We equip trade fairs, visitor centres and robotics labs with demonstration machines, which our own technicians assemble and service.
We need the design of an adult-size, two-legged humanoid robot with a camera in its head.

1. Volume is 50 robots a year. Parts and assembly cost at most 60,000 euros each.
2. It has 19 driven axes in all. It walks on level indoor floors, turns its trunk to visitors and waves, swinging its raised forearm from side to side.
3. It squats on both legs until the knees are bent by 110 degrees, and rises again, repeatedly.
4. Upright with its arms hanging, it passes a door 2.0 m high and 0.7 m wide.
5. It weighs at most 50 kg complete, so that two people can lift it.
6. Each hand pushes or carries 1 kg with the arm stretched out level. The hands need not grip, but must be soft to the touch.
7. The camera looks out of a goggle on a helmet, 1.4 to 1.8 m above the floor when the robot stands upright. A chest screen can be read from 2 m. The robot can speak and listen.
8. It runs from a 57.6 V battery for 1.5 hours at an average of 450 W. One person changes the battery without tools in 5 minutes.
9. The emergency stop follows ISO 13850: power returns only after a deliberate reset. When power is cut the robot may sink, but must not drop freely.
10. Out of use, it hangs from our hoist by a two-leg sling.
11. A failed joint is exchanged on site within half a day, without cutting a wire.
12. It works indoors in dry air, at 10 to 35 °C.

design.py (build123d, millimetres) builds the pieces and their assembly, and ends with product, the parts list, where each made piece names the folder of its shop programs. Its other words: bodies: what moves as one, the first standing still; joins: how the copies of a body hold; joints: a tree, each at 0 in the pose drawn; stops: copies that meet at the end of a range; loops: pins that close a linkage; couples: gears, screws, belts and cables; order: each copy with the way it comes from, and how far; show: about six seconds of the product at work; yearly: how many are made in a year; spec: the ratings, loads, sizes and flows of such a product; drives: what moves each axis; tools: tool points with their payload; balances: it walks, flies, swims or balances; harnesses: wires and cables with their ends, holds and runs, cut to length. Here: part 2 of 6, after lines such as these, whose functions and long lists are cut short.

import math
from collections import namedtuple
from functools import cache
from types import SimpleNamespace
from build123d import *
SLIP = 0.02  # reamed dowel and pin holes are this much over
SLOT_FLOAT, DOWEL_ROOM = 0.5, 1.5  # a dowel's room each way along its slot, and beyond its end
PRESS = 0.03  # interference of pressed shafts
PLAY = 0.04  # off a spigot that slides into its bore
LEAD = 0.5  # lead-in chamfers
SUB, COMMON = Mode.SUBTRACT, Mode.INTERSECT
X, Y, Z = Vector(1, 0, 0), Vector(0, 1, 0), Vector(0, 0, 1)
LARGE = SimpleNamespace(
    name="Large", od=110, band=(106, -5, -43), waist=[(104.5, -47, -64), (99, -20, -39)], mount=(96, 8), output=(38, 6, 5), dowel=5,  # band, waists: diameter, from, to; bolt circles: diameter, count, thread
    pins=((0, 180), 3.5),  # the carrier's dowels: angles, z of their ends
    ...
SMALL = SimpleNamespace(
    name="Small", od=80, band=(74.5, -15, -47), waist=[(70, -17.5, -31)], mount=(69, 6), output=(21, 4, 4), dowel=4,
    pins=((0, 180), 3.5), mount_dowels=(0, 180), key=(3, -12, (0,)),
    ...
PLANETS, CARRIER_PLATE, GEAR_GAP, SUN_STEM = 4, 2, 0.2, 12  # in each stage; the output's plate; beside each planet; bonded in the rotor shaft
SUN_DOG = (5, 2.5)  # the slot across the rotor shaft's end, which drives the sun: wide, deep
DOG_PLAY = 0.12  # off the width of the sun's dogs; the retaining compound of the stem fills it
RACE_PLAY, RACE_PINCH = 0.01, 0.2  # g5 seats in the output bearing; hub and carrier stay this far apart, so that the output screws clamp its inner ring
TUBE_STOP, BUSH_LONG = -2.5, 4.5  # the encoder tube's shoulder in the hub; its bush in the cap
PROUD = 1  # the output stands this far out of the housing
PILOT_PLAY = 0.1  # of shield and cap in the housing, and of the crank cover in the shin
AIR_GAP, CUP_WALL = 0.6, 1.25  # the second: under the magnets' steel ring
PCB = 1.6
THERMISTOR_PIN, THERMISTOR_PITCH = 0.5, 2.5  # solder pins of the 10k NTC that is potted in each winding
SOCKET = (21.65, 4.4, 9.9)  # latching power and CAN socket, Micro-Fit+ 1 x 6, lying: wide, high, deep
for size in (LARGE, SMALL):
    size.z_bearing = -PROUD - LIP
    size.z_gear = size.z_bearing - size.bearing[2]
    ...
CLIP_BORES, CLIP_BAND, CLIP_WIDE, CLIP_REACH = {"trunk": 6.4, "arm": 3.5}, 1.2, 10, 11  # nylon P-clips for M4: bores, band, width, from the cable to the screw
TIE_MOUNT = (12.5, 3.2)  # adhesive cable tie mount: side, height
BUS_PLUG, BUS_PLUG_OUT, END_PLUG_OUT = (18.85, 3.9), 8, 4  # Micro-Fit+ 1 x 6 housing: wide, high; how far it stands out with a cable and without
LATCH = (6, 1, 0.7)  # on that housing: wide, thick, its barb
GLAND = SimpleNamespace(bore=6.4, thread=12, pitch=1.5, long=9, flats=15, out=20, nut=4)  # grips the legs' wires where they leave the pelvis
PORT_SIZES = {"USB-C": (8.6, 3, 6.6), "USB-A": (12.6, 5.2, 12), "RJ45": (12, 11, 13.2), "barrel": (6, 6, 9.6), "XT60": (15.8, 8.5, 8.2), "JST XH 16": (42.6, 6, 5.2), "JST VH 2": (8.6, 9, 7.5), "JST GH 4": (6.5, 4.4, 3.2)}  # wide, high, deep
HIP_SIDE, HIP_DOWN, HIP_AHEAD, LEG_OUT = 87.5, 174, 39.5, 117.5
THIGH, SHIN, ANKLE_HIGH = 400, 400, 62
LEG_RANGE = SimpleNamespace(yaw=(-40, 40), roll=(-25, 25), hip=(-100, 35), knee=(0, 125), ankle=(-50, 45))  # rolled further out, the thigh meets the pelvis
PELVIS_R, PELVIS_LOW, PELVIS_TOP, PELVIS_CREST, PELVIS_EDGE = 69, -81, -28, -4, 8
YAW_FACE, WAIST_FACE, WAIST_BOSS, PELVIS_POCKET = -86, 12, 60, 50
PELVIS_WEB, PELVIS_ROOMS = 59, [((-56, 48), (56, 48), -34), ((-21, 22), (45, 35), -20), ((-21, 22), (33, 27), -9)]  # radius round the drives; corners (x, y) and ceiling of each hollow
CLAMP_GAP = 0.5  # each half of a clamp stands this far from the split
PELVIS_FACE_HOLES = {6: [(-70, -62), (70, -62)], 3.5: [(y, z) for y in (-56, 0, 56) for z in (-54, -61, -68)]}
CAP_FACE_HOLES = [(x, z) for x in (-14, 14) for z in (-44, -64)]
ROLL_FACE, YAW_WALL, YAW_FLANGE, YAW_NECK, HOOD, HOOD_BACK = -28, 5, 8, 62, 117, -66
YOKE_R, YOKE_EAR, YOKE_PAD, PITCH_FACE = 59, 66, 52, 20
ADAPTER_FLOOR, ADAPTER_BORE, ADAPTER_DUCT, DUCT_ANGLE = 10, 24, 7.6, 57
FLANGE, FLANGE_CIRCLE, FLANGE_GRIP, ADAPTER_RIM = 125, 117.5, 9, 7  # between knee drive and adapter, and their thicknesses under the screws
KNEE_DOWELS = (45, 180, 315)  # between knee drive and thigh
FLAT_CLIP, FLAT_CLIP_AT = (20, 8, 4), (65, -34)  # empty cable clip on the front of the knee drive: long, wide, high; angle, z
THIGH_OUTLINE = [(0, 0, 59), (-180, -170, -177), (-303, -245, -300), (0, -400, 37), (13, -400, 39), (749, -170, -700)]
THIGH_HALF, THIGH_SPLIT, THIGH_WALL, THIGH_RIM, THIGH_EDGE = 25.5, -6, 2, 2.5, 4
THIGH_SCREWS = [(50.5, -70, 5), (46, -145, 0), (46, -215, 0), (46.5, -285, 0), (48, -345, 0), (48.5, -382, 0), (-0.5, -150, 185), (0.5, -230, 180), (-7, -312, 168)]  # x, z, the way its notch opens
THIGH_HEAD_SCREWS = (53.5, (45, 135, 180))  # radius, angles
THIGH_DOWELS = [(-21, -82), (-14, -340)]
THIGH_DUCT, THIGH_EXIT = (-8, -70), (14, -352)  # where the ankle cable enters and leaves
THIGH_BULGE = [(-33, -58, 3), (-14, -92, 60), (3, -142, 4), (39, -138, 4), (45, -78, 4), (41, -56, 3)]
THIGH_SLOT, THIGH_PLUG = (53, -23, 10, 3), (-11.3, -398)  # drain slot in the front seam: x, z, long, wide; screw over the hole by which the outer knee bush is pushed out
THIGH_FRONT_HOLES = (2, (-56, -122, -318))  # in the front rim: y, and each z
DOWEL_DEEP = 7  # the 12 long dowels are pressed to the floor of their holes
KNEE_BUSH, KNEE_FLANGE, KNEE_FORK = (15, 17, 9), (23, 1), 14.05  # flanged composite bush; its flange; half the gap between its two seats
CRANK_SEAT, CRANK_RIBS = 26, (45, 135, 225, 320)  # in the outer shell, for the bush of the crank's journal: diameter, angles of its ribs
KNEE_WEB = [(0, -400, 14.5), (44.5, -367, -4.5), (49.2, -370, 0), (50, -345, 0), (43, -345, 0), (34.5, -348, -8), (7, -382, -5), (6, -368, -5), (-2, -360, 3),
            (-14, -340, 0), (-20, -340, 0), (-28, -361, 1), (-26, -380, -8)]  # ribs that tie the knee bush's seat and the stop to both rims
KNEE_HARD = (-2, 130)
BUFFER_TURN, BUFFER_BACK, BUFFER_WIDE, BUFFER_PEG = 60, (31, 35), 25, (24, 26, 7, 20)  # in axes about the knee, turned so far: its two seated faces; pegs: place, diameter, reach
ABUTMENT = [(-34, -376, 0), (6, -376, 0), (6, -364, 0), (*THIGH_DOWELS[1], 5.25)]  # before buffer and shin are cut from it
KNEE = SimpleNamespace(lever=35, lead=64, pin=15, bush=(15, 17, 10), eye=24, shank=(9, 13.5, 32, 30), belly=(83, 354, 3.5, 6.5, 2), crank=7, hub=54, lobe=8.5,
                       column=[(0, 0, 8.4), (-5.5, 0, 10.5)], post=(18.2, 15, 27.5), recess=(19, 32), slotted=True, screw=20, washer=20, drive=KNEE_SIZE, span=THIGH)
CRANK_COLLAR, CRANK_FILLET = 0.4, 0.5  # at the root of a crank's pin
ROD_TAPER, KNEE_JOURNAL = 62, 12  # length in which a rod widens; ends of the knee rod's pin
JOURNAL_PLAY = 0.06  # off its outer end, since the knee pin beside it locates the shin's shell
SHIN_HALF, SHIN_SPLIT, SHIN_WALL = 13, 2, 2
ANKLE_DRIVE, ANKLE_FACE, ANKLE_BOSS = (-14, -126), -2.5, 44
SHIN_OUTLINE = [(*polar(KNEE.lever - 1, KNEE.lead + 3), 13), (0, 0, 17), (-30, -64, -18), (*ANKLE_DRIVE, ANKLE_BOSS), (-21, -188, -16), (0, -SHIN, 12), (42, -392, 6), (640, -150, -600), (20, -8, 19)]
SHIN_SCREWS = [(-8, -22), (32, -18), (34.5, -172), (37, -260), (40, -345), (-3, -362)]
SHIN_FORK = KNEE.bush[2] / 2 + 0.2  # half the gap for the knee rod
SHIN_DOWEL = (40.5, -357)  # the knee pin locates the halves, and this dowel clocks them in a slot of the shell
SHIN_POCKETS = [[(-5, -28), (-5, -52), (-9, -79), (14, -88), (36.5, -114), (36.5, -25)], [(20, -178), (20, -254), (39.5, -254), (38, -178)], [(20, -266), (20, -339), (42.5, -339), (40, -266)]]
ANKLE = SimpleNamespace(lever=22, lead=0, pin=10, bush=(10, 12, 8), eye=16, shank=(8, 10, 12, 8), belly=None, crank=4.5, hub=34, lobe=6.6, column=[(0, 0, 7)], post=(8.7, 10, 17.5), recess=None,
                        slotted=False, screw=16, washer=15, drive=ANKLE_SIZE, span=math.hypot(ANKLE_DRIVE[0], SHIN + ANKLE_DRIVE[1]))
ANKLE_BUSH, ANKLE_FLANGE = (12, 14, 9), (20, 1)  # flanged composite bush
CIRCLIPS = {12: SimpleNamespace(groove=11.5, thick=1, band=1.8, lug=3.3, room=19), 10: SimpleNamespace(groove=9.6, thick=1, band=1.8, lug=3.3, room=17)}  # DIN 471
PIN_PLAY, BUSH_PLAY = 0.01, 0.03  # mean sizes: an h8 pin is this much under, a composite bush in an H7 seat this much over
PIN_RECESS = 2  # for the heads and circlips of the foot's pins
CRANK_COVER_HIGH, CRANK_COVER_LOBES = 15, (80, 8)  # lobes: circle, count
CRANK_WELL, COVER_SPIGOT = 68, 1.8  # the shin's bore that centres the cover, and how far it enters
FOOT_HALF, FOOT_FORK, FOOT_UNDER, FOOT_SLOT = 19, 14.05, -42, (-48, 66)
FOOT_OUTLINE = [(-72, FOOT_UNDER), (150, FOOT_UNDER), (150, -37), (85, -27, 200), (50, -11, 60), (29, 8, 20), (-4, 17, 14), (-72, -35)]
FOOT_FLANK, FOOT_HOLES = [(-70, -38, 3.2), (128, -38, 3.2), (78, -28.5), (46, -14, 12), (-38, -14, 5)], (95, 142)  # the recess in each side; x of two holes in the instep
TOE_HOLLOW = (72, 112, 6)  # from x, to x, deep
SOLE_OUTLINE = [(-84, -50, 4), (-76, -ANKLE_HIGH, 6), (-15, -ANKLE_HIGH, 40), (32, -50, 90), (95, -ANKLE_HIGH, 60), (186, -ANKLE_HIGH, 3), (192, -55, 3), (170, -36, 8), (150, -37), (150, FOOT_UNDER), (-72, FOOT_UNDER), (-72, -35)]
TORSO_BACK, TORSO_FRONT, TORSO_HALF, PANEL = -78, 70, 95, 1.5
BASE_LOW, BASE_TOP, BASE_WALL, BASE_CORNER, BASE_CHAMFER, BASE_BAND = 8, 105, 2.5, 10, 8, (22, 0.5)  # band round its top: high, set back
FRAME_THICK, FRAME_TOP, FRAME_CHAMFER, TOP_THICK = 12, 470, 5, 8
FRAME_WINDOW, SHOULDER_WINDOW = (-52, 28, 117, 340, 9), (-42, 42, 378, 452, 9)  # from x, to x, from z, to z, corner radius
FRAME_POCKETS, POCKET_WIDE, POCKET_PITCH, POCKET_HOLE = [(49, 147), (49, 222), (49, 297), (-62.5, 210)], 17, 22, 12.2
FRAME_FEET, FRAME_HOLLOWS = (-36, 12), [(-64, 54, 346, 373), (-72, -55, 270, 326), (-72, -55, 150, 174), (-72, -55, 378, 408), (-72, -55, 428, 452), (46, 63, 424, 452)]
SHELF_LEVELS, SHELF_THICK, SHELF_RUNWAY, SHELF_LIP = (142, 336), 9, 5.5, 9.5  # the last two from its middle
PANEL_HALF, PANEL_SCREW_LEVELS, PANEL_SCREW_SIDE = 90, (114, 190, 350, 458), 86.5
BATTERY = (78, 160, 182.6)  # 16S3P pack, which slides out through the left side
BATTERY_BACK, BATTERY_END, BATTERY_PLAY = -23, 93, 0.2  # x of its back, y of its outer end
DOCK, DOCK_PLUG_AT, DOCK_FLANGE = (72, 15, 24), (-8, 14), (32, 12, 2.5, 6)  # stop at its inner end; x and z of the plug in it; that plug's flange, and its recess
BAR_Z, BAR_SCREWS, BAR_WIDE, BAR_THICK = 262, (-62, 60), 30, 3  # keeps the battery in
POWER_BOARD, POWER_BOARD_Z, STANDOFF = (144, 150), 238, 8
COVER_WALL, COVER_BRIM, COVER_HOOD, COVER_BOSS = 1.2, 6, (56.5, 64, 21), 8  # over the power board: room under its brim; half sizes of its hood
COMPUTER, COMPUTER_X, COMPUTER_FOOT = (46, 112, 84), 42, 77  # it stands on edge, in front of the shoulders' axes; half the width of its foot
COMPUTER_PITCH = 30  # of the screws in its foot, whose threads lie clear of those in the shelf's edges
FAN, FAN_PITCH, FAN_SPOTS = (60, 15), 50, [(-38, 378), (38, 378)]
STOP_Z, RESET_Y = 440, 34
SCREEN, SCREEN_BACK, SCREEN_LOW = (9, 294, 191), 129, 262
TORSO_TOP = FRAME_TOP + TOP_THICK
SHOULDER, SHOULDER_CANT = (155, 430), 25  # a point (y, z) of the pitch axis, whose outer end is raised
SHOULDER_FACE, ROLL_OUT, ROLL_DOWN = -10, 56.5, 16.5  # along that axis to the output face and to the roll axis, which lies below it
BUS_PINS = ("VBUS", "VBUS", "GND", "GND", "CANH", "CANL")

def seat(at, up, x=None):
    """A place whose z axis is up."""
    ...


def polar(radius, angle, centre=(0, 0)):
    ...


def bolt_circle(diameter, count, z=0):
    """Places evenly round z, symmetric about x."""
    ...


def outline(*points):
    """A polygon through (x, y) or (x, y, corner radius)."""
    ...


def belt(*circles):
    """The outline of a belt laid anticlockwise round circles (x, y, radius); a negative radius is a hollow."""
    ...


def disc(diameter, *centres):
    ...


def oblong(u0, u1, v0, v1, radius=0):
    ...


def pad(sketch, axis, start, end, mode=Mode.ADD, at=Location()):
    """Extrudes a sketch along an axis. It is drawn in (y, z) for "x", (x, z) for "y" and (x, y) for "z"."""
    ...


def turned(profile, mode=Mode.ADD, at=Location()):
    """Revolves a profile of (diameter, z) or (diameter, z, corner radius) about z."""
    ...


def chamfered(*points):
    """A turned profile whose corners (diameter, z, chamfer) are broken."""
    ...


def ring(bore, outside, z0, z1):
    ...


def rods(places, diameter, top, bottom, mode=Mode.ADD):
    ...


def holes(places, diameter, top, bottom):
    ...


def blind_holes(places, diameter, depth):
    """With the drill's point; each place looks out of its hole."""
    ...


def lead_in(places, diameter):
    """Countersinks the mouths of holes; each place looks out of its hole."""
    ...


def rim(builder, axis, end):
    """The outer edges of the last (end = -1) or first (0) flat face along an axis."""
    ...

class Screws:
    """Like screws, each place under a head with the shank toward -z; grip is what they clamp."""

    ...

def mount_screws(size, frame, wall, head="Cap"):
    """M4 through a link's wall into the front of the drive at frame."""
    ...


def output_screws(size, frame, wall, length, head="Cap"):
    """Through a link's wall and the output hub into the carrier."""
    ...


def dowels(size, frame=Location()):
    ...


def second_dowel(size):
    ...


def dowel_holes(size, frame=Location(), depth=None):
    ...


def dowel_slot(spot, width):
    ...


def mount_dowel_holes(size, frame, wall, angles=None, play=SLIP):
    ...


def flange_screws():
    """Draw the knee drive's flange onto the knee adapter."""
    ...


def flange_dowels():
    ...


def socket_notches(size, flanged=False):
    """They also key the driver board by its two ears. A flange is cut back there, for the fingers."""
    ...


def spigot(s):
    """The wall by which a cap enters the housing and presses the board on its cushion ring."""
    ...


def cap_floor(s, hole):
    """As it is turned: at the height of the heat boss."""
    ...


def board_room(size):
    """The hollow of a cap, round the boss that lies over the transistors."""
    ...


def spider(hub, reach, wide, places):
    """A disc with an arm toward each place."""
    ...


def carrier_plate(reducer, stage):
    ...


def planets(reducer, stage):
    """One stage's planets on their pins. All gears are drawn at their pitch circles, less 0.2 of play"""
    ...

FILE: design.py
def make_carrier(reducer):
    """The output: carrier of the slow stage."""
    s = reducer.size
    bore, hollow, journal, plate = s.tube[2] + 3, s.output[0] - 2 * s.output[2], s.bearing[0] - RACE_PLAY, carrier_plate(reducer, 1)
    with BuildPart() as carrier:
        turned(chamfered((hollow, -s.hub), (journal, -s.hub, LEAD), (journal, s.z_gear), (s.seal[0], s.z_gear), (s.seal[0], s.z_plate), (bore, s.z_plate), (bore, s.z_gear), (hollow, s.z_gear)))
        turned(ring(bore, plate, s.z_plate, s.z_gear - 0.5))
        holes(bolt_circle(*s.output[:2]), s.output[2], -s.hub, s.z_plate)
        rods(dowels(s), s.dowel, s.pins[1], -s.hub)
        planets(reducer, 1)
    return carrier.part


def make_first_carrier(reducer):
    """Carrier of the fast stage, in one with the slow stage's sun. It floats between its planets."""
    s, slow = reducer.size, math.prod(reducer.stages[1])
    plate, back, front = carrier_plate(reducer, 0) + 2, s.z_planets[0] + s.gear_faces[0] + GEAR_GAP, s.z_planets[1] - GEAR_GAP
    with BuildPart() as carrier:
        turned([(reducer.bore, back), (plate, back), (plate, front), (slow, front), (slow, s.z_plate - GEAR_GAP), (reducer.bore, s.z_plate - GEAR_GAP)])
        pad(spider(slow + 8, s.od, 2 * s.dowel + 3, bolt_circle(plate, PLANETS)), "z", back, s.z_plate, COMMON)
        planets(reducer, 0)
    return carrier.part


def make_sun(reducer):
    """The fast stage's sun is cut on a hollow stem. That slides into the rotor shaft, so that it doesn't swell the bearing's seat; two dogs under its collar take the torque."""
    s, pitch, half = reducer.size, math.prod(reducer.stages[0]), (SUN_DOG[0] - DOG_PLAY) / 2
    collar, stem, front, outside = s.z_shield - 1, s.shaft_bore - PLAY, s.z_planets[0] + s.gear_faces[0], s.rotor_bearing[0] - 0.2
    with BuildPart() as sun:
        turned(ring(reducer.bore, outside, collar - SUN_DOG[1] + 0.2, collar))
        pad(oblong(-outside, outside, -half, half), "z", collar - SUN_DOG[1], collar, COMMON)
        turned(chamfered((reducer.bore, collar - SUN_STEM), (stem, collar - SUN_STEM, 0.3), (stem, collar), (outside, collar), (outside, s.z_shield),
                         (pitch, s.z_shield), (pitch, front), (reducer.bore, front)))
    return sun.part


def make_stator(s):
    with BuildPart() as stack:
        turned(chamfered((s.stator_bore, -s.stack), (s.stator, -s.stack), (s.stator, 0, 0.3), (s.stator_bore, 0)))
        with Locations((0, 0, -s.stack / 2)), PolarLocations(s.stator_bore / 2, s.slots, 180 / s.slots):
            Box(2.4, 1.2, s.stack, mode=SUB)  # slot mouths
    return stack.part


def make_windings(s):
    with BuildPart() as windings:
        for root, end in ((0, s.overhang), (-s.stack, -s.stack - s.overhang)):
            turned(chamfered((s.stator_bore + 2.6, root), (s.gear_od - 0.2, root), (s.gear_od - 0.2, end, 1.5), (s.stator_bore + 2.6, end, 1.5)))
            with Locations((0, 0, end)), PolarLocations((s.gear_od + s.stator_bore) / 4, s.slots, 180 / s.slots):
                Box(12, 1, 1.5 * s.overhang, mode=SUB)  # between the coils
        for pins in (disc(s.lead, *s.leads), disc(THERMISTOR_PIN, *[(x, -y) for x, y in s.thermistor])):  # of phases and thermistor, soldered into the board
            pad(pins, "z", s.z_board - s.z_stack - PCB - 1, -s.stack - s.overhang)
    return windings.part


def make_magnet_rotor(s):
    outside = s.stator_bore - 2 * AIR_GAP
    with BuildPart() as rotor:
        turned(chamfered((s.rotor_bore, -s.stack - 0.5, 0.4), (outside, -s.stack - 0.5), (outside, 0.5), (s.rotor_bore, 0.5)))
        with Locations((0, 0, -s.stack / 2)), PolarLocations(outside / 2, s.poles):
            Box(5, 0.5, s.stack + 1, mode=SUB)  # between the magnets
    return rotor.part


def sockets(ports):
    """The sockets of a bought unit, each a kind of plug and the place of its mouth."""
    for kind, place in ports.values():
        wide, high, deep = PORT_SIZES[kind]
        pad(oblong(-wide / 2, wide / 2, -high / 2, high / 2), "z", -deep, 0, SUB, place)
        pad(oblong(-wide / 3, wide / 3, -0.4, 0.4), "z", -deep, -1, at=place)  # contacts


def make_p_clip(bore):
    middle = CLIP_BAND + bore / 2
    with BuildPart() as clip:
        pad(disc(2 * middle, (0, middle)), "y", -CLIP_WIDE / 2, CLIP_WIDE / 2)
        pad(outline((0, -CLIP_WIDE / 2), (CLIP_REACH + 5, -CLIP_WIDE / 2, 4), (CLIP_REACH + 5, CLIP_WIDE / 2, 4), (0, CLIP_WIDE / 2)), "z", 0, 2 * CLIP_BAND)
        pad(disc(bore, (0, middle)), "y", -CLIP_WIDE, CLIP_WIDE, SUB)
        clip_screw(Location()).clear()
    return clip.part


def clip_screw(place):
    return Screws("Button", 4, 8, 2 * CLIP_BAND, [place * Pos(CLIP_REACH, 0, 2 * CLIP_BAND)])


def make_tie_mount():
    """The cable lies along y on the bridge."""
    side, high = TIE_MOUNT
    with BuildPart() as mount:
        pad(oblong(-side / 2, side / 2, -side / 2, side / 2, 1), "z", 0, 1)
        pad(oblong(-2, 2, -3.5, 3.5), "z", 1, high)
        pad(oblong(-3, 3, -2, 2), "z", 1, high - 0.9, SUB)
    return mount.part


def make_flat_clip():
    """Stuck round the waist of a large housing, on its +x side."""
    (long, wide, high), r = FLAT_CLIP, LARGE.waist[-1][0] / 2
    with BuildPart() as clip:
        pad(oblong(r - 3, r + high, -long / 2, long / 2, 1.5), "z", -wide / 2, wide / 2)
        pad(oblong(r + 1, r + high - 1.2, 2 - long / 2, long, 0.8), "z", -wide, wide, SUB)
        pad(disc(2 * r), "z", -wide, wide, SUB)
    return clip.part


def make_bus_plug(long):
    """Its crimped contacts click into it, and come out with a pick. The nose in the socket is left off, and the latch hooks behind the socket, not on its ramp"""
    (wide, high), (arm, thick, barb), (_, roof, deep) = BUS_PLUG, LATCH, SOCKET
    under, hook = -roof - 0.1, -deep - 0.05
    with BuildPart() as plug:
        pad(oblong(-wide / 2, wide / 2, -roof, high - roof, 0.5), "x", 0.02, long)
        pad(oblong(-1, 1, high - roof, 0), "x", 0.02, long)  # polarising rib
        pad(outline((hook - 1.5, under - thick), (long - 1.5, under - thick), (long, under - thick - 1.5), (long, under - 0.6), (2, under), (2, -roof), (0.5, -roof), (0.5, under),
                    (hook, under), (hook, under + barb + 0.1), (hook - 0.3, under + barb + 0.1), (hook - 1.5, under)), "y", -arm / 2, arm / 2)
        with Locations((long, 0, high / 2 - roof)), GridLocations(0, 3, 1, len(BUS_PINS)):
            Box(1, 2.4, 2.4, mode=SUB)  # mouths of the contacts' cavities
    return plug.part


def make_gland():
    g = GLAND
    with BuildPart() as gland:
        for start, end in ((0, 4), (7, 15)):
            with BuildSketch(Plane.XY.offset(start)):
                RegularPolygon(g.flats / 2, 6, major_radius=False)
            extrude(amount=end - start)
        turned([(0, -g.long), (g.thread, -g.long), (g.thread, 15), (g.flats - 0.5, 15), (g.flats - 0.5, g.out, 3.5), (0, g.out)])
        turned([(0, -g.long), (g.bore + 3, -g.long), (g.bore, 3 - g.long, 4), (g.bore, g.out), (0, g.out)], SUB)
    return gland.part


def make_grommet(bore, hole, collar, length):
    with BuildPart() as grommet:
        turned(chamfered((bore, -length, 0.8), (hole + 0.3, -length, LEAD), (hole + 0.3, 0), (collar, 0), (collar, 2, 1), (bore, 2)))
    return grommet.part


# Where the drives sit, each in the frame of the link that is named first
WAIST_DRIVE = seat((0, 0, WAIST_FACE), -Z, -X)
PELVIS_YAW = seat((0, HIP_SIDE, YAW_FACE), -Z, (*polar(1, 185), 0))
PELVIS_CLIP, PELVIS_GLAND = seat((-PELVIS_R, 78, -55), -X, -Y), seat((-PELVIS_R, 0, -62), -X, Y)
BRACKET_YAW = seat((0, 0, HIP_DOWN + YAW_FACE), -Z, X)
BRACKET_ROLL = seat((ROLL_FACE, 0, 0), X, Z - Y)
BRACKET_CLIP = seat((-16, -YAW_NECK / 2, 70), -Y, Z)
ROLL_TIE = seat((ROLL_FACE - LARGE.length + 0.6, 4, 42), -X, Y)
YOKE_ROLL = seat((ROLL_FACE - HIP_AHEAD, 0, 0), X, Y)
YOKE_PITCH = Rot(0, 70, 0) * seat((0, PITCH_FACE, 0), Y, Z)
PITCH_TIE = Rot(0, 45, 0) * seat((42, PITCH_FACE - LARGE.length + 0.6, 0), -Y, Z)
THIGH_PITCH = seat((0, PITCH_FACE - LEG_OUT, 0), Y, -Z)
ADAPTER_PITCH = Pos(0, 0, LARGE.z_rear - ADAPTER_FLOOR)
THIGH_KNEE = THIGH_PITCH * ADAPTER_PITCH.inverse()
BUFFER_AXES = Pos(0, -THIGH) * Rot(0, 0, BUFFER_TURN)
SHIN_ANKLE = seat((ANKLE_DRIVE[0], ANKLE_FACE, ANKLE_DRIVE[1]), Y, X + Z)
PELVIS_KEY = seat((0, HIP_SIDE + LARGE.band[0] / 2, YAW_FACE - LARGE.key[1]), Y)  # a dowel in the crown of each clamp's cap enters the housing
YOKE_KEY = seat((LARGE.band[0] / 2, PITCH_FACE + LARGE.key[1], 0), X)

WAIST_OUTPUT_SCREWS = output_screws(LARGE, WAIST_DRIVE, 12, 30)
PELVIS_CLAMP_SCREWS = Screws("Cap", 5, 25, 13, [seat((x, HIP_SIDE + 12.5, z), Y) for x in (-62, 62) for z in (-43, -68)])
YAW_OUTPUT_SCREWS = output_screws(LARGE, BRACKET_YAW, YAW_FLANGE, 25)
ROLL_MOUNT_SCREWS = mount_screws(LARGE, BRACKET_ROLL, YAW_WALL, "Button")
ROLL_OUTPUT_SCREWS = output_screws(LARGE, YOKE_ROLL, 6, 25)
YOKE_CLAMP_SCREWS = Screws("Cap", 5, 20, 10, [seat((9.5, PITCH_FACE + y, z), X) for y in (-14, -34) for z in (-60, 60)])
PITCH_OUTPUT_SCREWS = output_screws(LARGE, ADAPTER_PITCH, 7, 25)
KNEE_MOUNT_SCREWS = mount_screws(LARGE, THIGH_KNEE, 4, "Button")
THIGH_EDGE_SCREWS = Screws("Cap", 3, 16, 9, [seat((x, THIGH_SPLIT - 9, z), -Y) for x, z, _ in THIGH_SCREWS])
THIGH_HEAD_SPOTS = [polar(THIGH_HEAD_SCREWS[0], a) for a in THIGH_HEAD_SCREWS[1]]
THIGH_TOP_SCREWS = Screws("Cap", 2.5, 16, 10, [seat((x, THIGH_SPLIT + 10, z), Y) for x, z in THIGH_HEAD_SPOTS])
BULGE_SCREWS = Screws("Tapping", 2.9, 9.5, THIGH_WALL, [seat((x, THIGH_WALL - THIGH_HALF, z), Y) for x, z in ((30, -72), (30, -126))])
THIGH_PLUG_SCREW = Screws("Button", 3, 5, 0, [seat((THIGH_PLUG[0], THIGH_HALF, THIGH_PLUG[1]), Y)])
ANKLE_MOUNT_SCREWS = mount_screws(SMALL, SHIN_ANKLE, 4, "Countersunk")
SHIN_EDGE_SCREWS = Screws("Cap", 3, 16, 10.5, [seat((x, SHIN_SPLIT - 10.5, z), -Y) for x, z in SHIN_SCREWS])
FOOT_PINS = {"Ankle pin": (ANKLE_BUSH[0], (0, 0)), "Ankle rod pin": (ANKLE.pin, polar(ANKLE.lever, ANKLE.lead))}
CRANK_COVER = seat((ANKLE_DRIVE[0], SHIN_HALF, ANKLE_DRIVE[1]), Y, X)
CRANK_COVER_SCREWS = Screws("Cap", 2.5, 12, 7, bolt_circle(*CRANK_COVER_LOBES, 7)[::2])


def clamp_bore(frame, front, back):
    """The seat of a large drive: a rib that squeezes the band of its housing."""
    diameter, start, end = LARGE.band
    holes([frame], diameter, front, back)
    holes([frame], LARGE.od + 2, front, start)
    holes([frame], LARGE.od + 2, end + 0.1, back)


def make_pelvis():
    r, half = PELVIS_R, HIP_SIDE - CLAMP_GAP
    with BuildPart() as pelvis:
        pad(outline((-r, PELVIS_LOW, PELVIS_EDGE), (r, PELVIS_LOW, PELVIS_EDGE), (r, PELVIS_TOP, 20), (44, PELVIS_CREST, 12), (-34, PELVIS_CREST), (-34, PELVIS_TOP), (-r, PELVIS_TOP, PELVIS_EDGE)), "y", -half, half)
        pad(disc(WAIST_BOSS), "z", PELVIS_CREST - 1, WAIST_FACE)
        for turn in (Location(), Rot(0, 0, 180)):
            clamp_bore(turn * PELVIS_YAW, 0, -90)
            Screws("Cap", 5, 25, 13, [turn * s for s in PELVIS_CLAMP_SCREWS.places]).tap()
        for (back, rear_side), (front, front_side), ceiling in PELVIS_ROOMS:
            pad(belt((front, front_side, 9), (0, HIP_SIDE, -PELVIS_WEB), (back, rear_side, 9), (back, -rear_side, 9), (0, -HIP_SIDE, -PELVIS_WEB), (front, -front_side, 9)), "z", PELVIS_LOW, ceiling, SUB)
        pad(disc(PELVIS_POCKET), "z", PELVIS_LOW, WAIST_FACE - WAIST_OUTPUT_SCREWS.grip, SUB)
        holes([WAIST_DRIVE], 20, 20, 0)
        holes([PELVIS_GLAND], GLAND.thread + 0.2, 0, -GLAND.long)
        WAIST_OUTPUT_SCREWS.clear()
        dowel_holes(LARGE, WAIST_DRIVE)
        both_sides(clip_screw(PELVIS_CLIP)).tap()
        for diameter, spots in PELVIS_FACE_HOLES.items():
            blind_holes([seat((r, y, z), X) for y, z in spots], diameter, 5)
    return pelvis.part


def make_pelvis_cap():
    with BuildPart() as cap:
        turned([(0, PELVIS_LOW), (2 * PELVIS_R, PELVIS_LOW, PELVIS_EDGE), (2 * PELVIS_R, PELVIS_TOP, PELVIS_EDGE), (0, PELVIS_TOP)], at=Pos(0, HIP_SIDE, 0))
        pad(oblong(-80, 80, 0, HIP_SIDE + CLAMP_GAP), "z", PELVIS_LOW, 0, SUB)
        clamp_bore(PELVIS_YAW, 0, -90)
        PELVIS_CLAMP_SCREWS.clear()
        holes([PELVIS_KEY], LARGE.key[0] - SLIP, 20, -1)
        pad(disc(5.5, *CAP_FACE_HOLES), "y", HIP_SIDE, HIP_SIDE + PELVIS_R, SUB)
        for x, y, z in (s.position for s in PELVIS_CLAMP_SCREWS.places):
            pad(belt((x, z, 4.75), (1.2 * x, z, 4.75)), "y", y, y + 30, SUB)
    return cap.part


def make_yaw_bracket():
    """Hangs under the yaw drive and sweeps back into a hood round the roll drive."""
    top, half, front = HIP_DOWN + YAW_FACE, YAW_NECK / 2, ROLL_FACE - PROUD + YAW_WALL
    with BuildPart() as bracket:
        pad(belt((0, 0, HOOD / 2), (half + 25, 64.5, -25), (half, top, 0), (-half, top, 0), (-half - 25, 64.5, -25)), "x", HOOD_BACK, front)
        pad(outline((HOOD_BACK - 10, HOOD / 2 + 1), (-52, HOOD / 2 + 1, 22), (-36, top + 1), (HOOD_BACK - 10, top + 1)), "y", -HOOD, HOOD, SUB)
        pad(outline((front, -half), (half, -half, 15), (half, half, 15), (front, half)), "z", top - YAW_FLANGE, top)
        under = top - YAW_FLANGE
        pad(outline((front, 46), (front, 54, 8.5), (10, under, 8.5), (15, under), (15, top), (front - 2, top), (front - 2, 46)), "y", -half, half)  # gussets
        pad(oblong(3 - half, half - 3, 36, under, 5.2), "x", front, half, SUB)
        pad(oblong(-half + 6, half - 6, 59, under - 8, 5.5), "x", front - 13, front, SUB)  # lightening
        holes([BRACKET_ROLL], LARGE.od + 0.2, -PROUD, -60)
        holes([BRACKET_ROLL], HOOD - 4.5, -8, -60)
        holes([BRACKET_ROLL], LARGE.seal[0] + 4, YAW_WALL, -PROUD)
        ROLL_MOUNT_SCREWS.clear()
        mount_dowel_holes(LARGE, BRACKET_ROLL, YAW_WALL)
        YAW_OUTPUT_SCREWS.clear()
        dowel_holes(LARGE, BRACKET_YAW, YAW_FLANGE)
    return bracket.part


def yoke_block():
    return oblong(YOKE_ROLL.position.X + 5.5, -40, -YOKE_PAD / 2 - 1, YOKE_PAD / 2 + 1, 0.5)


def yoke_half(end):
    """Half of the ring round the pitch drive, with its ears: the front one (1) or the rear one (-1)."""
    y0, y1 = PITCH_FACE + LARGE.band[2] + 0.1, PITCH_FACE + LARGE.band[1]
    with BuildSketch(mode=Mode.PRIVATE) as whole:
        add([disc(2 * YOKE_R), oblong(-24, 9.5, -YOKE_EAR, YOKE_EAR, 1), yoke_block()])
        fillet(sharp_corners(whole), 4.2)
    pad(whole.sketch, "y", y0, y1)
    pad(oblong(end * CLAMP_GAP, -end * 70, -70, 70), "y", y0, y1, SUB)


def make_roll_yoke():
    with BuildPart() as yoke:
        yoke_half(-1)
        pad(yoke_block(), "y", -YOKE_PAD / 2 - 0.5, YOKE_PAD / 2 + 0.5)
        rods([YOKE_ROLL], YOKE_PAD, 6, 0)
        clamp_bore(YOKE_PITCH, 20, -60)
        pad(disc(2 * FLANGE), "y", PITCH_FACE + ADAPTER_FLOOR - ADAPTER_RIM - 0.5, YOKE_PAD, SUB)  # clear of the knee adapter's rim
        ROLL_OUTPUT_SCREWS.clear(recess=16)
        dowel_holes(LARGE, YOKE_ROLL)
        YOKE_CLAMP_SCREWS.tap()
    return yoke.part


def make_yoke_cap():
    with BuildPart() as cap:
        yoke_half(1)
        clamp_bore(YOKE_PITCH, 20, -60)
        YOKE_CLAMP_SCREWS.clear(recess=20)
        holes([YOKE_KEY], LARGE.key[0] - SLIP, 10, -1)
    return cap.part


def adapter_profile():
    s, back = LARGE, LARGE.z_rear - ADAPTER_FLOOR
    return chamfered(*spigot(s)[:-1], (FLANGE, s.z_rear), (FLANGE, s.z_rear - ADAPTER_RIM, LEAD), (s.od, s.z_rear - ADAPTER_RIM), (s.od, back, LEAD), (ADAPTER_BORE, back, LEAD), *cap_floor(s, ADAPTER_BORE))


def make_knee_adapter():
    """Carries the leg: bolted and dowelled to the hip pitch output and to the flange of the knee drive."""
    with BuildPart() as adapter:
        turned(adapter_profile())
        board_room(LARGE)
        socket_notches(LARGE, flanged=True)
        flange_screws().tap(depth=ADAPTER_RIM)
        holes(flange_dowels(), 4 - SLIP, 0, -ADAPTER_RIM)
        PITCH_OUTPUT_SCREWS.clear(recess=3)
        dowel_holes(LARGE, ADAPTER_PITCH, ADAPTER_FLOOR)
        pad(disc(19, (33, 0), *[polar(36, a) for a in (84, 118, -84, -118)]), "z", 3, ADAPTER_FLOOR, SUB, ADAPTER_PITCH)  # lightening
        holes([ADAPTER_PITCH * Rot(0, 0, end * DUCT_ANGLE) * seat((0, 0, ADAPTER_FLOOR / 2), X) for end in (1, -1)], ADAPTER_DUCT, LARGE.od, 5)
    return adapter.part


def shin_at(angle):
    """The shin's outline, as the thigh sees it."""
    return Pos(0, -THIGH) * Rot(0, 0, -angle) * belt(*SHIN_OUTLINE)


def buffer_seat():
    return BUFFER_AXES * outline((0, 0), (BUFFER_BACK[0], 0), (*BUFFER_BACK, 4.2), (0, BUFFER_BACK[1]))


def buffer_pegs(grow=0):
    return BUFFER_AXES * disc(BUFFER_PEG[2] + grow, BUFFER_PEG[:2])


def make_knee_buffer():
    """Hard rubber, with room to bulge sideways. Its pegs lie in both halves of the thigh."""
    with BuildSketch(mode=Mode.PRIVATE) as plan:
        add(buffer_seat())
        for angle in LEG_RANGE.knee:
            add(shin_at(angle), mode=SUB)
        fillet(sharp_corners(plan), 1.5)
    with BuildPart() as buffer:
        pad(buffer_pegs(0.1), "y", -BUFFER_PEG[3], BUFFER_PEG[3])
        chamfer(rim(buffer, Axis.Y, 0) + rim(buffer, Axis.Y, -1), 1)
        pad(plan.sketch, "y", -BUFFER_WIDE / 2, BUFFER_WIDE / 2)
    return buffer.part


def abutment():
    with BuildSketch(mode=Mode.PRIVATE) as plan:
        add(belt(*ABUTMENT))
        for room in (buffer_seat(), *map(shin_at, KNEE_HARD)):
            add(room, mode=SUB)
    return plan.sketch


def thigh_room(deep=False, land=False):
    """The hollow of the thigh, less the bosses of its screws and the knee's stop. deep: near the floor, less the ribs of knee and crank; land: less the seat of the knee drive."""
    with BuildSketch(mode=Mode.PRIVATE) as room:
        add(belt(*[(x, z, r - THIGH_RIM) for x, z, r in THIGH_OUTLINE]))
        add(disc(10.5 if deep else 7, *[s[:2] for s in THIGH_SCREWS]), mode=SUB)
        add(disc(10.5, *THIGH_DOWELS), mode=SUB)
        add(disc(8, *THIGH_HEAD_SPOTS), mode=SUB)
        if deep and not land:
            Circle(CRANK_SEAT / 2, mode=SUB)
            for angle in CRANK_RIBS:
                Rectangle(90, 4, angle, align=(Align.MIN, Align.CENTER), mode=SUB)
        if land:
            add(outline((-70, -44), (-16, -58), (18, -58), (70, -35), (70, 70), (-70, 70)), mode=SUB)
        fillet(sharp_corners(room), 4.2)
        add(outline((-60, -350), (-60, -450), (60, -450), (60, -418), (30, -418), (0, -366)))  # open for the shin
        add(abutment(), mode=SUB)
        if deep:
            add(belt(*KNEE_WEB), mode=SUB)
    return room.sketch


def sharp_corners(sketch):
    def kinked(vertex):
        a, b = [e.tangent_at(0 if (e @ 0 - Vector(vertex)).length < 1e-4 else 1) for e in sketch.edges() if min((e @ t - Vector(vertex)).length for t in (0, 1)) < 1e-4]
        return abs(a.dot(b)) < 0.99
    return [v for v in sketch.vertices() if kinked(v)]


def thigh_half(builder, end, edge):
    """The outer (1) or inner (-1) shell, with its seat for a knee bush. The outer has another for the crank."""
    floor, (_, bore, depth) = end * (THIGH_HALF - THIGH_WALL), KNEE_BUSH
    pad(belt(*THIGH_OUTLINE), "y", THIGH_SPLIT, end * THIGH_HALF)
    fillet(rim(builder, Axis.Y, -(end > 0)), edge)
    pad(thigh_room(land=end < 0), "y", THIGH_SPLIT, end * KNEE_FORK, SUB)
    pad(thigh_room(deep=True, land=end < 0), "y", end * KNEE_FORK, floor, SUB)
    for z in (-THIGH, 0) if end > 0 else (-THIGH,):
        turned([(0, 0), (bore + 2, 0), (bore, 1), (bore, depth), (0, depth)], SUB, seat((0, end * KNEE_FORK, z), Y * end))
    pad(disc(4 + end * SLIP, *THIGH_DOWELS), "y", THIGH_SPLIT, THIGH_SPLIT + end * DOWEL_DEEP, SUB)
    pad(buffer_pegs(), "y", end * KNEE_FORK, end * BUFFER_PEG[3], SUB)


@cache
def make_thigh_frame():
    with BuildPart() as frame:
        thigh_half(frame, -1, 2)
        pad(thigh_room(), "y", THIGH_SPLIT, KNEE_MOUNT_SCREWS.places[0].position.Y, SUB)
        holes([THIGH_KNEE], LARGE.od + 0.2, -PROUD, -20)
        holes([THIGH_KNEE], 2 * (KNEE.lever + KNEE.lobe + 0.5), 4, -PROUD)
        KNEE_MOUNT_SCREWS.clear()
        mount_dowel_holes(LARGE, THIGH_KNEE, KNEE_MOUNT_SCREWS.grip, KNEE_DOWELS)
        THIGH_EDGE_SCREWS.clear()
        for x, z, angle in THIGH_SCREWS:
            pad(belt((x, z, 3.25), (*polar(8, angle, (x, z)), 3.25)), "y", -THIGH_HALF, THIGH_SPLIT - THIGH_EDGE_SCREWS.grip, SUB)
        THIGH_TOP_SCREWS.tap(depth=7.5)
        BULGE_SCREWS.clear()
        pad(disc(14, THIGH_DUCT), "y", -THIGH_HALF, THIGH_WALL - THIGH_HALF, SUB)
        pad(belt((THIGH_EXIT[0], THIGH_EXIT[1] + 12, 5), (THIGH_EXIT[0], THIGH_EXIT[1] - 12, 5)), "y", -THIGH_HALF, THIGH_WALL - THIGH_HALF, SUB)
    return frame.part

@cache
def make_thigh_shell():
    with BuildPart() as shell:
        thigh_half(shell, 1, THIGH_EDGE)
        THIGH_EDGE_SCREWS.tap()
        THIGH_TOP_SCREWS.clear(recess=25)
        for k in range(-5, 6):  # vent
            pad(oblong(-1.3, 1.3, 54, 62), "y", THIGH_SPLIT, THIGH_SPLIT + 10, SUB, Rot(0, 5 + 4.5 * k, 0))
        x, z, long, wide = THIGH_SLOT
        pad(oblong(x - 6, x + 8, z - long / 2, z + long / 2), "y", THIGH_SPLIT, THIGH_SPLIT + wide, SUB)
        THIGH_PLUG_SCREW.tap(depth=THIGH_HALF - KNEE_FORK)
        pad(disc(2, *[(THIGH_FRONT_HOLES[0], z) for z in THIGH_FRONT_HOLES[1]]), "x", KNEE.lever, 70, SUB)
    return shell.part


@cache
def make_thigh_bulge():
    """Covers the ankle cable's way into the thigh."""
    with BuildPart() as bulge:
        pad(outline(*THIGH_BULGE), "y", -THIGH_HALF - 12, -THIGH_HALF)
        chamfer(rim(bulge, Axis.Y, 0), 2)
        pad(disc(14, THIGH_DUCT), "y", -THIGH_HALF - 12, -THIGH_HALF, SUB)
        pad(outline((2, -82, 3), (10, -120, 3), (36, -118, 3), (39, -80, 3)), "y", -THIGH_HALF - 9, -THIGH_HALF, SUB)
        BULGE_SCREWS.tap()
    return bulge.part


def crank_screws(link):
    """Their heads lie sunk under the rod."""
    return output_screws(link.drive, Location(), link.crank - link.drive.output[2] - 0.2, link.screw)


def crank_pin_screw(link):
    return Screws("Button", 4, 6, 1, [Pos(link.lever, 0, link.crank + link.bush[2] + 1.7)])


def crank_hub_profile(link, stock=0):
    """From the axis out: the seat of the output bearing, and the seal's land."""
    s = link.drive
    pilot, land, end = s.bearing[0] - RACE_PLAY + 2 * stock, s.seal[0] + 2 * stock, RACE_PINCH - s.hub
    return chamfered((0, end), (pilot, end, LEAD), (pilot, s.z_bearing), (land, s.z_bearing, 0.3), (land, 0))


def crank_journal_profile(link, stock=0):
    shoulder, journal, end = link.post
    d = journal - PIN_PLAY + 2 * stock
    return chamfered((d, link.crank + shoulder), (d, link.crank + end, LEAD), (0, link.crank + end))


def make_crank(link, to_finish=(0, 0)):
    """Hub, web, pin and outer journal are one piece of steel. to_finish: stock that is left on the pin, and on what is turned."""
    s, (stock, skin), floor = link.drive, to_finish, link.drive.pins[1] + DOWEL_ROOM
    d, collar, tip, back = link.pin - PIN_PLAY + 2 * stock, CRANK_COLLAR + stock / 2, link.bush[2] + 0.7, RACE_PINCH - s.hub
    with BuildPart() as crank:
        turned([*crank_hub_profile(link, skin), (0, 0)])
        web = belt((0, 0, link.hub / 2), (link.lever, 0, link.lobe))
        pad(disc(s.seal[1]) - web, "z", -LEAD, 0, SUB)
        pad(web, "z", 0, link.crank)
        root = (d, collar) if stock else (d, collar, CRANK_FILLET)
        end = [(d, tip)] if stock else [(d, tip - 0.3), (d - 0.6, tip)]
        turned([(0, 0), (link.pin + 1.8, 0), (link.pin + 1.8, collar), root, *end, (0, tip)], at=Pos(link.lever, 0, link.crank))
        pad(belt(*link.column) if link.column[1:] else disc(2 * link.column[0][2]), "z", link.crank, link.crank + link.post[0])
        turned([(0, link.crank + link.post[0]), *crank_journal_profile(link, skin)])
        crank_screws(link).clear(recess=link.crank, depth=s.hub + link.crank)
        crank_pin_screw(link).tap()
        holes(dowels(s)[:2 - link.slotted], s.dowel - SLIP, floor, back)
        if link.slotted:
            pad(dowel_slot(second_dowel(s), s.dowel + SLIP), "z", back, floor, SUB)
        holes([Location()], s.tube[1] - PRESS, TUBE_STOP, back)
        if link.recess:
            turned(ring(*link.recess, back, TUBE_STOP), SUB)
    return crank.part


def make_rod(link):
    """It swells between its eyes, so that the drive's peak torque doesn't buckle it."""
    (neck, wide, reach, hollow), thick = link.shank, link.bush[2]
    taper = [(reach, neck / 2 + hollow, -hollow), (ROD_TAPER, wide / 2 - 40, 40)]
    flank = taper + [(link.span - x, y, r) for x, y, r in reversed(taper)]
    plan = belt((0, 0, link.eye / 2), *[(x, -y, r) for x, y, r in flank], (link.span, 0, link.eye / 2), *reversed(flank))
    with BuildPart() as rod:
        if link.belly:
            start, end, rise, flute, web = link.belly
            pad(oblong(start, end, -wide, wide), "z", -rise, thick + rise)
            pad(plan, "z", -rise, thick + rise, COMMON)
        pad(plan, "z", 0, thick)
        pad(disc(link.bush[1], (0, 0), (link.span, 0)), "z", 0, thick, SUB)
        for face in (1, -1) if link.belly else ():
            pad(belt((start + 8, 0, flute / 2), (end - 8, 0, flute / 2)), "z", (thick + face * web) / 2, thick / 2 + face * (thick / 2 + rise), SUB)
    return rod.part


def knee_pin_profile():
    """Its collar lies between the halves of the shin."""
    d, end, collar = KNEE_BUSH[0] - PIN_PLAY, KNEE_FORK + KNEE_BUSH[2] - 0.55, KNEE.bush[2] / 2 + 0.15
    return chamfered((6, -end), (d, -end, LEAD), (d, -collar), (KNEE_BUSH[1], -collar), (KNEE_BUSH[1], collar), (d, collar), (d, end, LEAD), (6, end))


def knee_rod_pin_profile():
    """Its shoulders lie between the halves of the shin. It is pressed into the frame, and slides into the shell."""
    d, shoulder = KNEE.pin - PIN_PLAY, KNEE.bush[2] / 2 + 0.15
    half = lambda journal, end: [(d, end * shoulder, 0.3), (journal, end * shoulder), (journal, end * SHIN_HALF, LEAD), (0, end * SHIN_HALF)]
    return chamfered(*reversed(half(KNEE_JOURNAL, -1)), *half(KNEE_JOURNAL - JOURNAL_PLAY, 1))


def circlip_groove(size):
    return FOOT_HALF - PIN_RECESS, FOOT_HALF - PIN_RECESS + CIRCLIPS[size].thick + 0.2


def foot_pin_profile(size, grooved=True):
    """A head at one end, a circlip at the other. The ankle's own pin is hollow."""
    d, neck, (start, end), bore = size - PIN_PLAY, PIN_RECESS - FOOT_HALF, circlip_groove(size), 6 * (size == ANKLE_BUSH[0])
    groove = [(d, start), (CIRCLIPS[size].groove, start), (CIRCLIPS[size].groove, end), (d, end)] * grooved
    return chamfered((bore, -FOOT_HALF), (size + 3, -FOOT_HALF, LEAD), (size + 3, neck), (d, neck), *groove, (d, FOOT_HALF, 0.3), (bore, FOOT_HALF))


def make_turned(profile):
    """Pins, tubes and bushes."""
    with BuildPart() as part:
        turned(profile)
    return part.part


def make_circlip(size):
    clip = CIRCLIPS[size]
    lugs = [polar((clip.groove + clip.lug) / 2 - 0.2, angle) for angle in (-116, -64)]
    with BuildPart() as circlip:
        with BuildSketch():
            add(disc(clip.groove + 1.6 * clip.band, (0, 0.2 * clip.band)))
            add(outline((0, 0), polar(clip.room, -116), polar(clip.room, -64)), mode=SUB)
            add(disc(clip.lug, *lugs))
            add([disc(clip.groove), disc(0.45 * clip.lug, *lugs)], mode=SUB)
        extrude(amount=clip.thick)
    return circlip.part


def make_flanged_bush(bore, outside, length, flange, thick):
    with BuildPart() as bush:
        turned(chamfered((bore + BUSH_PLAY, thick, LEAD), (flange, thick, 0.3), (flange, 0), (outside, 0), (outside, thick - length, 0.3), (bore + BUSH_PLAY, thick - length)))
    return bush.part


def make_bush(bore, outside, length):
    with BuildPart() as bush:
        turned(chamfered(*[(d, z, 0.3) for d, z in ring(bore + BUSH_PLAY, outside, 0, length)]))
    return bush.part


def shin_half(builder, end):
    """The outer (1) or inner (-1) half; together they fork round the knee rod and enclose the ankle rod."""
    lever, floor, fork = polar(KNEE.lever, KNEE.lead), end * (SHIN_HALF - SHIN_WALL), SHIN_FORK
    arc = [(*polar(ANKLE.lever, a, (0, -SHIN)), ANKLE.eye / 2 + 0.8) for a in (-70, -46, -22, 0, 25, 51)]
    pad(belt(*SHIN_OUTLINE), "y", SHIN_SPLIT, end * SHIN_HALF)
    fillet(rim(builder, Axis.Y, -(end > 0)), 2)
    for a, b in zip(arc, arc[1:]):  # way of the foot's rod pin
        pad(belt(a, b), "y", -SHIN_HALF, SHIN_HALF, SUB)
    pad(outline((-30, -14), (12, -14, 6), (50, 4), (50, 50), (-30, 50)), "y", -fork, fork, SUB)
    head = [(28, -150, 4), (17, -150), (17, -130), (-4, -130)] if end > 0 else [(28, -174, 4), (-2.5, -174, 4)]
    pad(outline((-5, -340, 4), (5.2, -353, 4), (7.8, -384), (9.9, -401), (7, -412), (25, -412), (34, -392, 4), *head), "y", SHIN_SPLIT, floor, SUB)
    for pocket in SHIN_POCKETS:
        pad(outline(*[(x, z, 4) for x, z in pocket]), "y", SHIN_SPLIT, floor, SUB)
    holes([seat((0, 0, 0), Y)], KNEE_BUSH[0] - PRESS, SHIN_HALF, -SHIN_HALF)
    pad(disc(KNEE_JOURNAL + end * SLIP, lever), "y", -SHIN_HALF, SHIN_HALF, SUB)
    pad(disc(ANKLE_BUSH[1], (0, -SHIN)), "y", -SHIN_HALF, SHIN_HALF, SUB)
    pad(dowel_slot(SHIN_DOWEL, 4 + SLIP) if end > 0 else disc(4 - SLIP, SHIN_DOWEL), "y", SHIN_SPLIT, SHIN_SPLIT + end * DOWEL_DEEP, SUB)
    lead_in([seat((0, end * SHIN_HALF, -SHIN), Y * end)], ANKLE_BUSH[1])
    for diameter, (x, z) in ((KNEE_BUSH[0] - PRESS, (0, 0)), (KNEE_JOURNAL + end * SLIP, lever)):
        lead_in([seat((x, end * fork, z), -Y * end)], diameter)


@cache
def make_shin_frame():
    with BuildPart() as frame:
        shin_half(frame, -1)
        holes([SHIN_ANKLE], SMALL.od + 0.2, -PROUD, -20)
        holes([SHIN_ANKLE], 2 * (ANKLE.lever + ANKLE.lobe + 0.6), 10, -PROUD)
        ANKLE_MOUNT_SCREWS.clear()
        mount_dowel_holes(SMALL, SHIN_ANKLE, ANKLE_MOUNT_SCREWS.grip)
        holes([SHIN_ANKLE], SMALL.od, 10, ANKLE_MOUNT_SCREWS.grip - PROUD)
        SHIN_EDGE_SCREWS.clear(recess=5)
    return frame.part


@cache
def make_shin_shell():
    with BuildPart() as shell:
        shin_half(shell, 1)
        holes([SHIN_ANKLE], CRANK_WELL, 20, 0)
        SHIN_EDGE_SCREWS.tap()
        holes([CRANK_COVER * s for s in bolt_circle(*CRANK_COVER_LOBES)[::2]], 2.5, 0, -7.5)
    return shell.part


def make_crank_cover():
    circle, count = CRANK_COVER_LOBES
    with BuildPart() as cover:
        pad(belt(*[c for k in range(count) for c in ((*polar(62, 360 * k / count), -24), (*polar(circle / 2, 360 * (k + 0.5) / count), 4))]), "z", 0, CRANK_COVER_HIGH)
        chamfer(rim(cover, Axis.Z, -1), 1)
        pad(disc(CRANK_WELL - PILOT_PLAY), "z", -COVER_SPIGOT, 0)
        turned(ring(ANKLE.bush[1] + 10, CRANK_WELL - 4, -COVER_SPIGOT, CRANK_COVER_HIGH - 3.5), SUB)
        pad(disc(ANKLE.bush[1]), "z", -COVER_SPIGOT, ANKLE.bush[2] - COVER_SPIGOT, SUB)  # for the bush of the crank's journal
        pad(disc(ANKLE.bush[0] + 0.5), "z", 0, ANKLE.bush[2], SUB)
        lead_in([seat((0, 0, -COVER_SPIGOT), -Z)], ANKLE.bush[1])
        CRANK_COVER_SCREWS.clear(recess=10)
    return cover.part


def make_foot():
    with BuildPart() as foot:
        pad(outline(*FOOT_OUTLINE), "y", -FOOT_HALF, FOOT_HALF)
        pad(oblong(*FOOT_SLOT, -FOOT_FORK, FOOT_FORK, 6), "z", FOOT_UNDER, 20, SUB)
        pad(oblong(*TOE_HOLLOW[:2], 1 - FOOT_FORK, FOOT_FORK - 1, 6), "z", FOOT_UNDER, FOOT_UNDER + TOE_HOLLOW[2], SUB)
        pad(disc(3.5, *[(x, 0) for x in FOOT_HOLES]), "z", FOOT_UNDER, 0, SUB)
        for end in (1, -1):
            pad(outline(*FOOT_FLANK), "y", end * (FOOT_HALF - PIN_RECESS), end * FOOT_HALF, SUB)
        for size, spot in FOOT_PINS.values():
            pad(disc(size - PRESS, spot), "y", -FOOT_HALF, FOOT_HALF, SUB)
            for end in (1, -1):
                pad(disc(CIRCLIPS[size].room, spot), "y", end * (FOOT_HALF - PIN_RECESS), end * FOOT_HALF, SUB)
                lead_in([seat((spot[0], end * (FOOT_HALF - PIN_RECESS), spot[1]), Y * end)], size - PRESS)
    return foot.part


def make_sole():
    with BuildPart() as sole:
        pad(outline(*SOLE_OUTLINE), "y", -FOOT_HALF, FOOT_HALF)
    return sole.part


FRAME_IN = TORSO_HALF - FRAME_THICK
INNER_BACK, INNER_FRONT = TORSO_BACK + PANEL, TORSO_FRONT - PANEL
TORSO_SHOULDER = Pos(0, *SHOULDER) * Rot(SHOULDER_CANT, 0, 0) * seat((0, SHOULDER_FACE, 0), Y, Z)
TORSO_BOARD = seat((INNER_BACK + STANDOFF, 0, POWER_BOARD_Z), X, Y)
TORSO_COMPUTER = Pos(COMPUTER_X, 0, SHELF_LEVELS[1] + SHELF_THICK / 2)
TORSO_IMU = seat((20, 0, FRAME_TOP), -Z, -X)
TORSO_BATTERY = Pos(BATTERY_BACK + BATTERY[0] / 2, BATTERY_END - BATTERY[1] / 2, SHELF_LEVELS[0] + SHELF_RUNWAY)
TORSO_DOCK = TORSO_BATTERY * Pos(0, -BATTERY[1] / 2, 0)
DOCK_PLUG = seat((DOCK_PLUG_AT[0], 0, DOCK_PLUG_AT[1]), Y, X)
TORSO_BAR = seat((0, TORSO_HALF, BAR_Z), Y, X)
SWITCH_SEAT = seat((FRAME_POCKETS[0][0], FRAME_IN + 4, FRAME_POCKETS[0][1] - POCKET_PITCH), Y)
TORSO_FANS = [seat((INNER_BACK, y, z), X, -Z) for y, z in FAN_SPOTS]
SHELF_CLIP = seat((-12, 0, -SHELF_THICK / 2), -Z, Y)
ARM_CLIP = seat((-16, 8, SHELF_THICK / 2), Z, Y)  # on the upper shelf, below the shoulder's axis and a little behind it
BACK_RESET = seat((TORSO_BACK, RESET_Y, STOP_Z), -X)
BOARD_HOLES = [(u * (POWER_BOARD[0] / 2 - 5), v * (POWER_BOARD[1] / 2 - 5)) for u in (1, -1) for v in (1, 0, -1)]
COMPUTER_PORTS = {name: (kind, seat((-COMPUTER[0] / 2, y, z), -X, Y)) for name, kind, y, z in (
    ("signals", "JST XH 16", 24, 52), ("power", "JST VH 2", -25, 52), ("network", "RJ45", 12, 72), ("inertial", "JST GH 4", -18, 74))}
IMU_PORTS = {"serial": ("JST GH 4", seat((12, 0, 7), X, Y))}
BATTERY_PORTS = {"out": ("XT60", Pos(0, -BATTERY[1] / 2, 0) * DOCK_PLUG * Rot(180, 0, 0)), "charge": ("XT60", seat((-20, BATTERY[1] / 2, 30), Y, Z))}
MONITOR_PORTS = {name: ("USB-C", seat((4.2, -SCREEN[1] / 2, z), -Y, Z)) for name, z in (("picture", 43), ("power", 27))}

WAIST_MOUNT_SCREWS = mount_screws(LARGE, WAIST_DRIVE, WAIST_FACE + PROUD - BASE_LOW, "Button")
FRAME_FOOT_SCREWS = Screws("Cap", 6, 25, FRAME_WINDOW[2] - BASE_TOP, [Pos(x, FRAME_IN + FRAME_THICK / 2, FRAME_WINDOW[2]) for x in FRAME_FEET])
TOP_SCREWS = Screws("Countersunk", 4, 16, TOP_THICK, [Pos(x, FRAME_IN + FRAME_THICK / 2, TORSO_TOP) for x in (-62, -20, 26)])
SHELF_SCREWS = Screws("Cap", 4, 12, 6, [seat((x, FRAME_IN + 6, 0), Y) for x in (-62, 34)])
MOUNT_BASE_SCREWS = Screws("Cap", 5, 20, FRAME_THICK, [seat((x, FRAME_IN, z), -Y) for x in (-48, 48) for z in (390, 416)])
FRONT_SCREWS, BACK_SCREWS = (Screws("Button", 3, 8, PANEL, [seat((x, PANEL_SCREW_SIDE, z), X * x) for z in PANEL_SCREW_LEVELS]) for x in (TORSO_FRONT, TORSO_BACK))
TRAY_SCREWS = Screws("Cap", 3, 16, 6 + PANEL, [seat((TORSO_FRONT + 6, PANEL_SCREW_SIDE, SCREEN_LOW + 24), X)])
STRAP_SCREWS = Screws("Button", 3, 8, PANEL, [Pos(50, y, TORSO_TOP + PANEL) for y in (-6, 6)])
STANDOFF_SCREWS = Screws("Button", 3, 5, PANEL, [TORSO_BOARD * seat((u, v, -STANDOFF - PANEL), -Z) for u, v in BOARD_HOLES])
BOARD_SCREWS = Screws("Button", 3, 12, PCB + COVER_BRIM + COVER_WALL, [Pos(u, v, PCB + COVER_BRIM + COVER_WALL) for u, v in BOARD_HOLES])
COMPUTER_SCREWS = Screws("Button", 3, 8, 3, [Pos(x, end * (COMPUTER_FOOT - 4.5), 3) for x in (-COMPUTER_PITCH / 2, COMPUTER_PITCH / 2) for end in (1, -1)])
IMU_SCREWS = Screws("Button", 3, 8, 2, [Pos(0, y, 2) for y in (-16, 16)])
FAN_SCREWS = Screws("Tapping", 4.8, 13, PANEL, [seat((u * FAN_PITCH / 2, v * FAN_PITCH / 2, -PANEL), -Z) for u in (1, -1) for v in (1, -1)])
RADIO_SCREWS = Screws("Tapping", 2.9, 9.5, BASE_WALL, [seat((TORSO_FRONT - BASE_WALL, y, 63), -X) for y in (-26, 26)])
DOCK_SCREWS = Screws("Button", 4, 12, 5, [Pos(x, -DOCK[1] / 2, 5) for x in (-30.5, 30.5)])
DOCK_PLUG_SCREWS = Screws("Tapping", 2.2, 9.5, DOCK_FLANGE[2], [Pos(x, 0, DOCK_FLANGE[2] - DOCK_FLANGE[3]) for x in (-12.5, 12.5)])


def both_sides(screws):
    return Screws(screws.head, screws.size, screws.length, screws.grip, [sided(s, side) for side in (1, -1) for s in screws.places])


def moved(screws, *frames):
    return Screws(screws.head, screws.size, screws.length, screws.grip, [frame * s for frame in frames for s in screws.places])


def torso_plan(back, front, corner, inset=0):
    back, front, half = back + inset, front - inset, TORSO_HALF - inset
    return outline((back, corner - half), (back + corner, -half), (front - corner, -half), (front, corner - half), (front, half - corner), (front - corner, half), (back + corner, half), (back, half - corner))
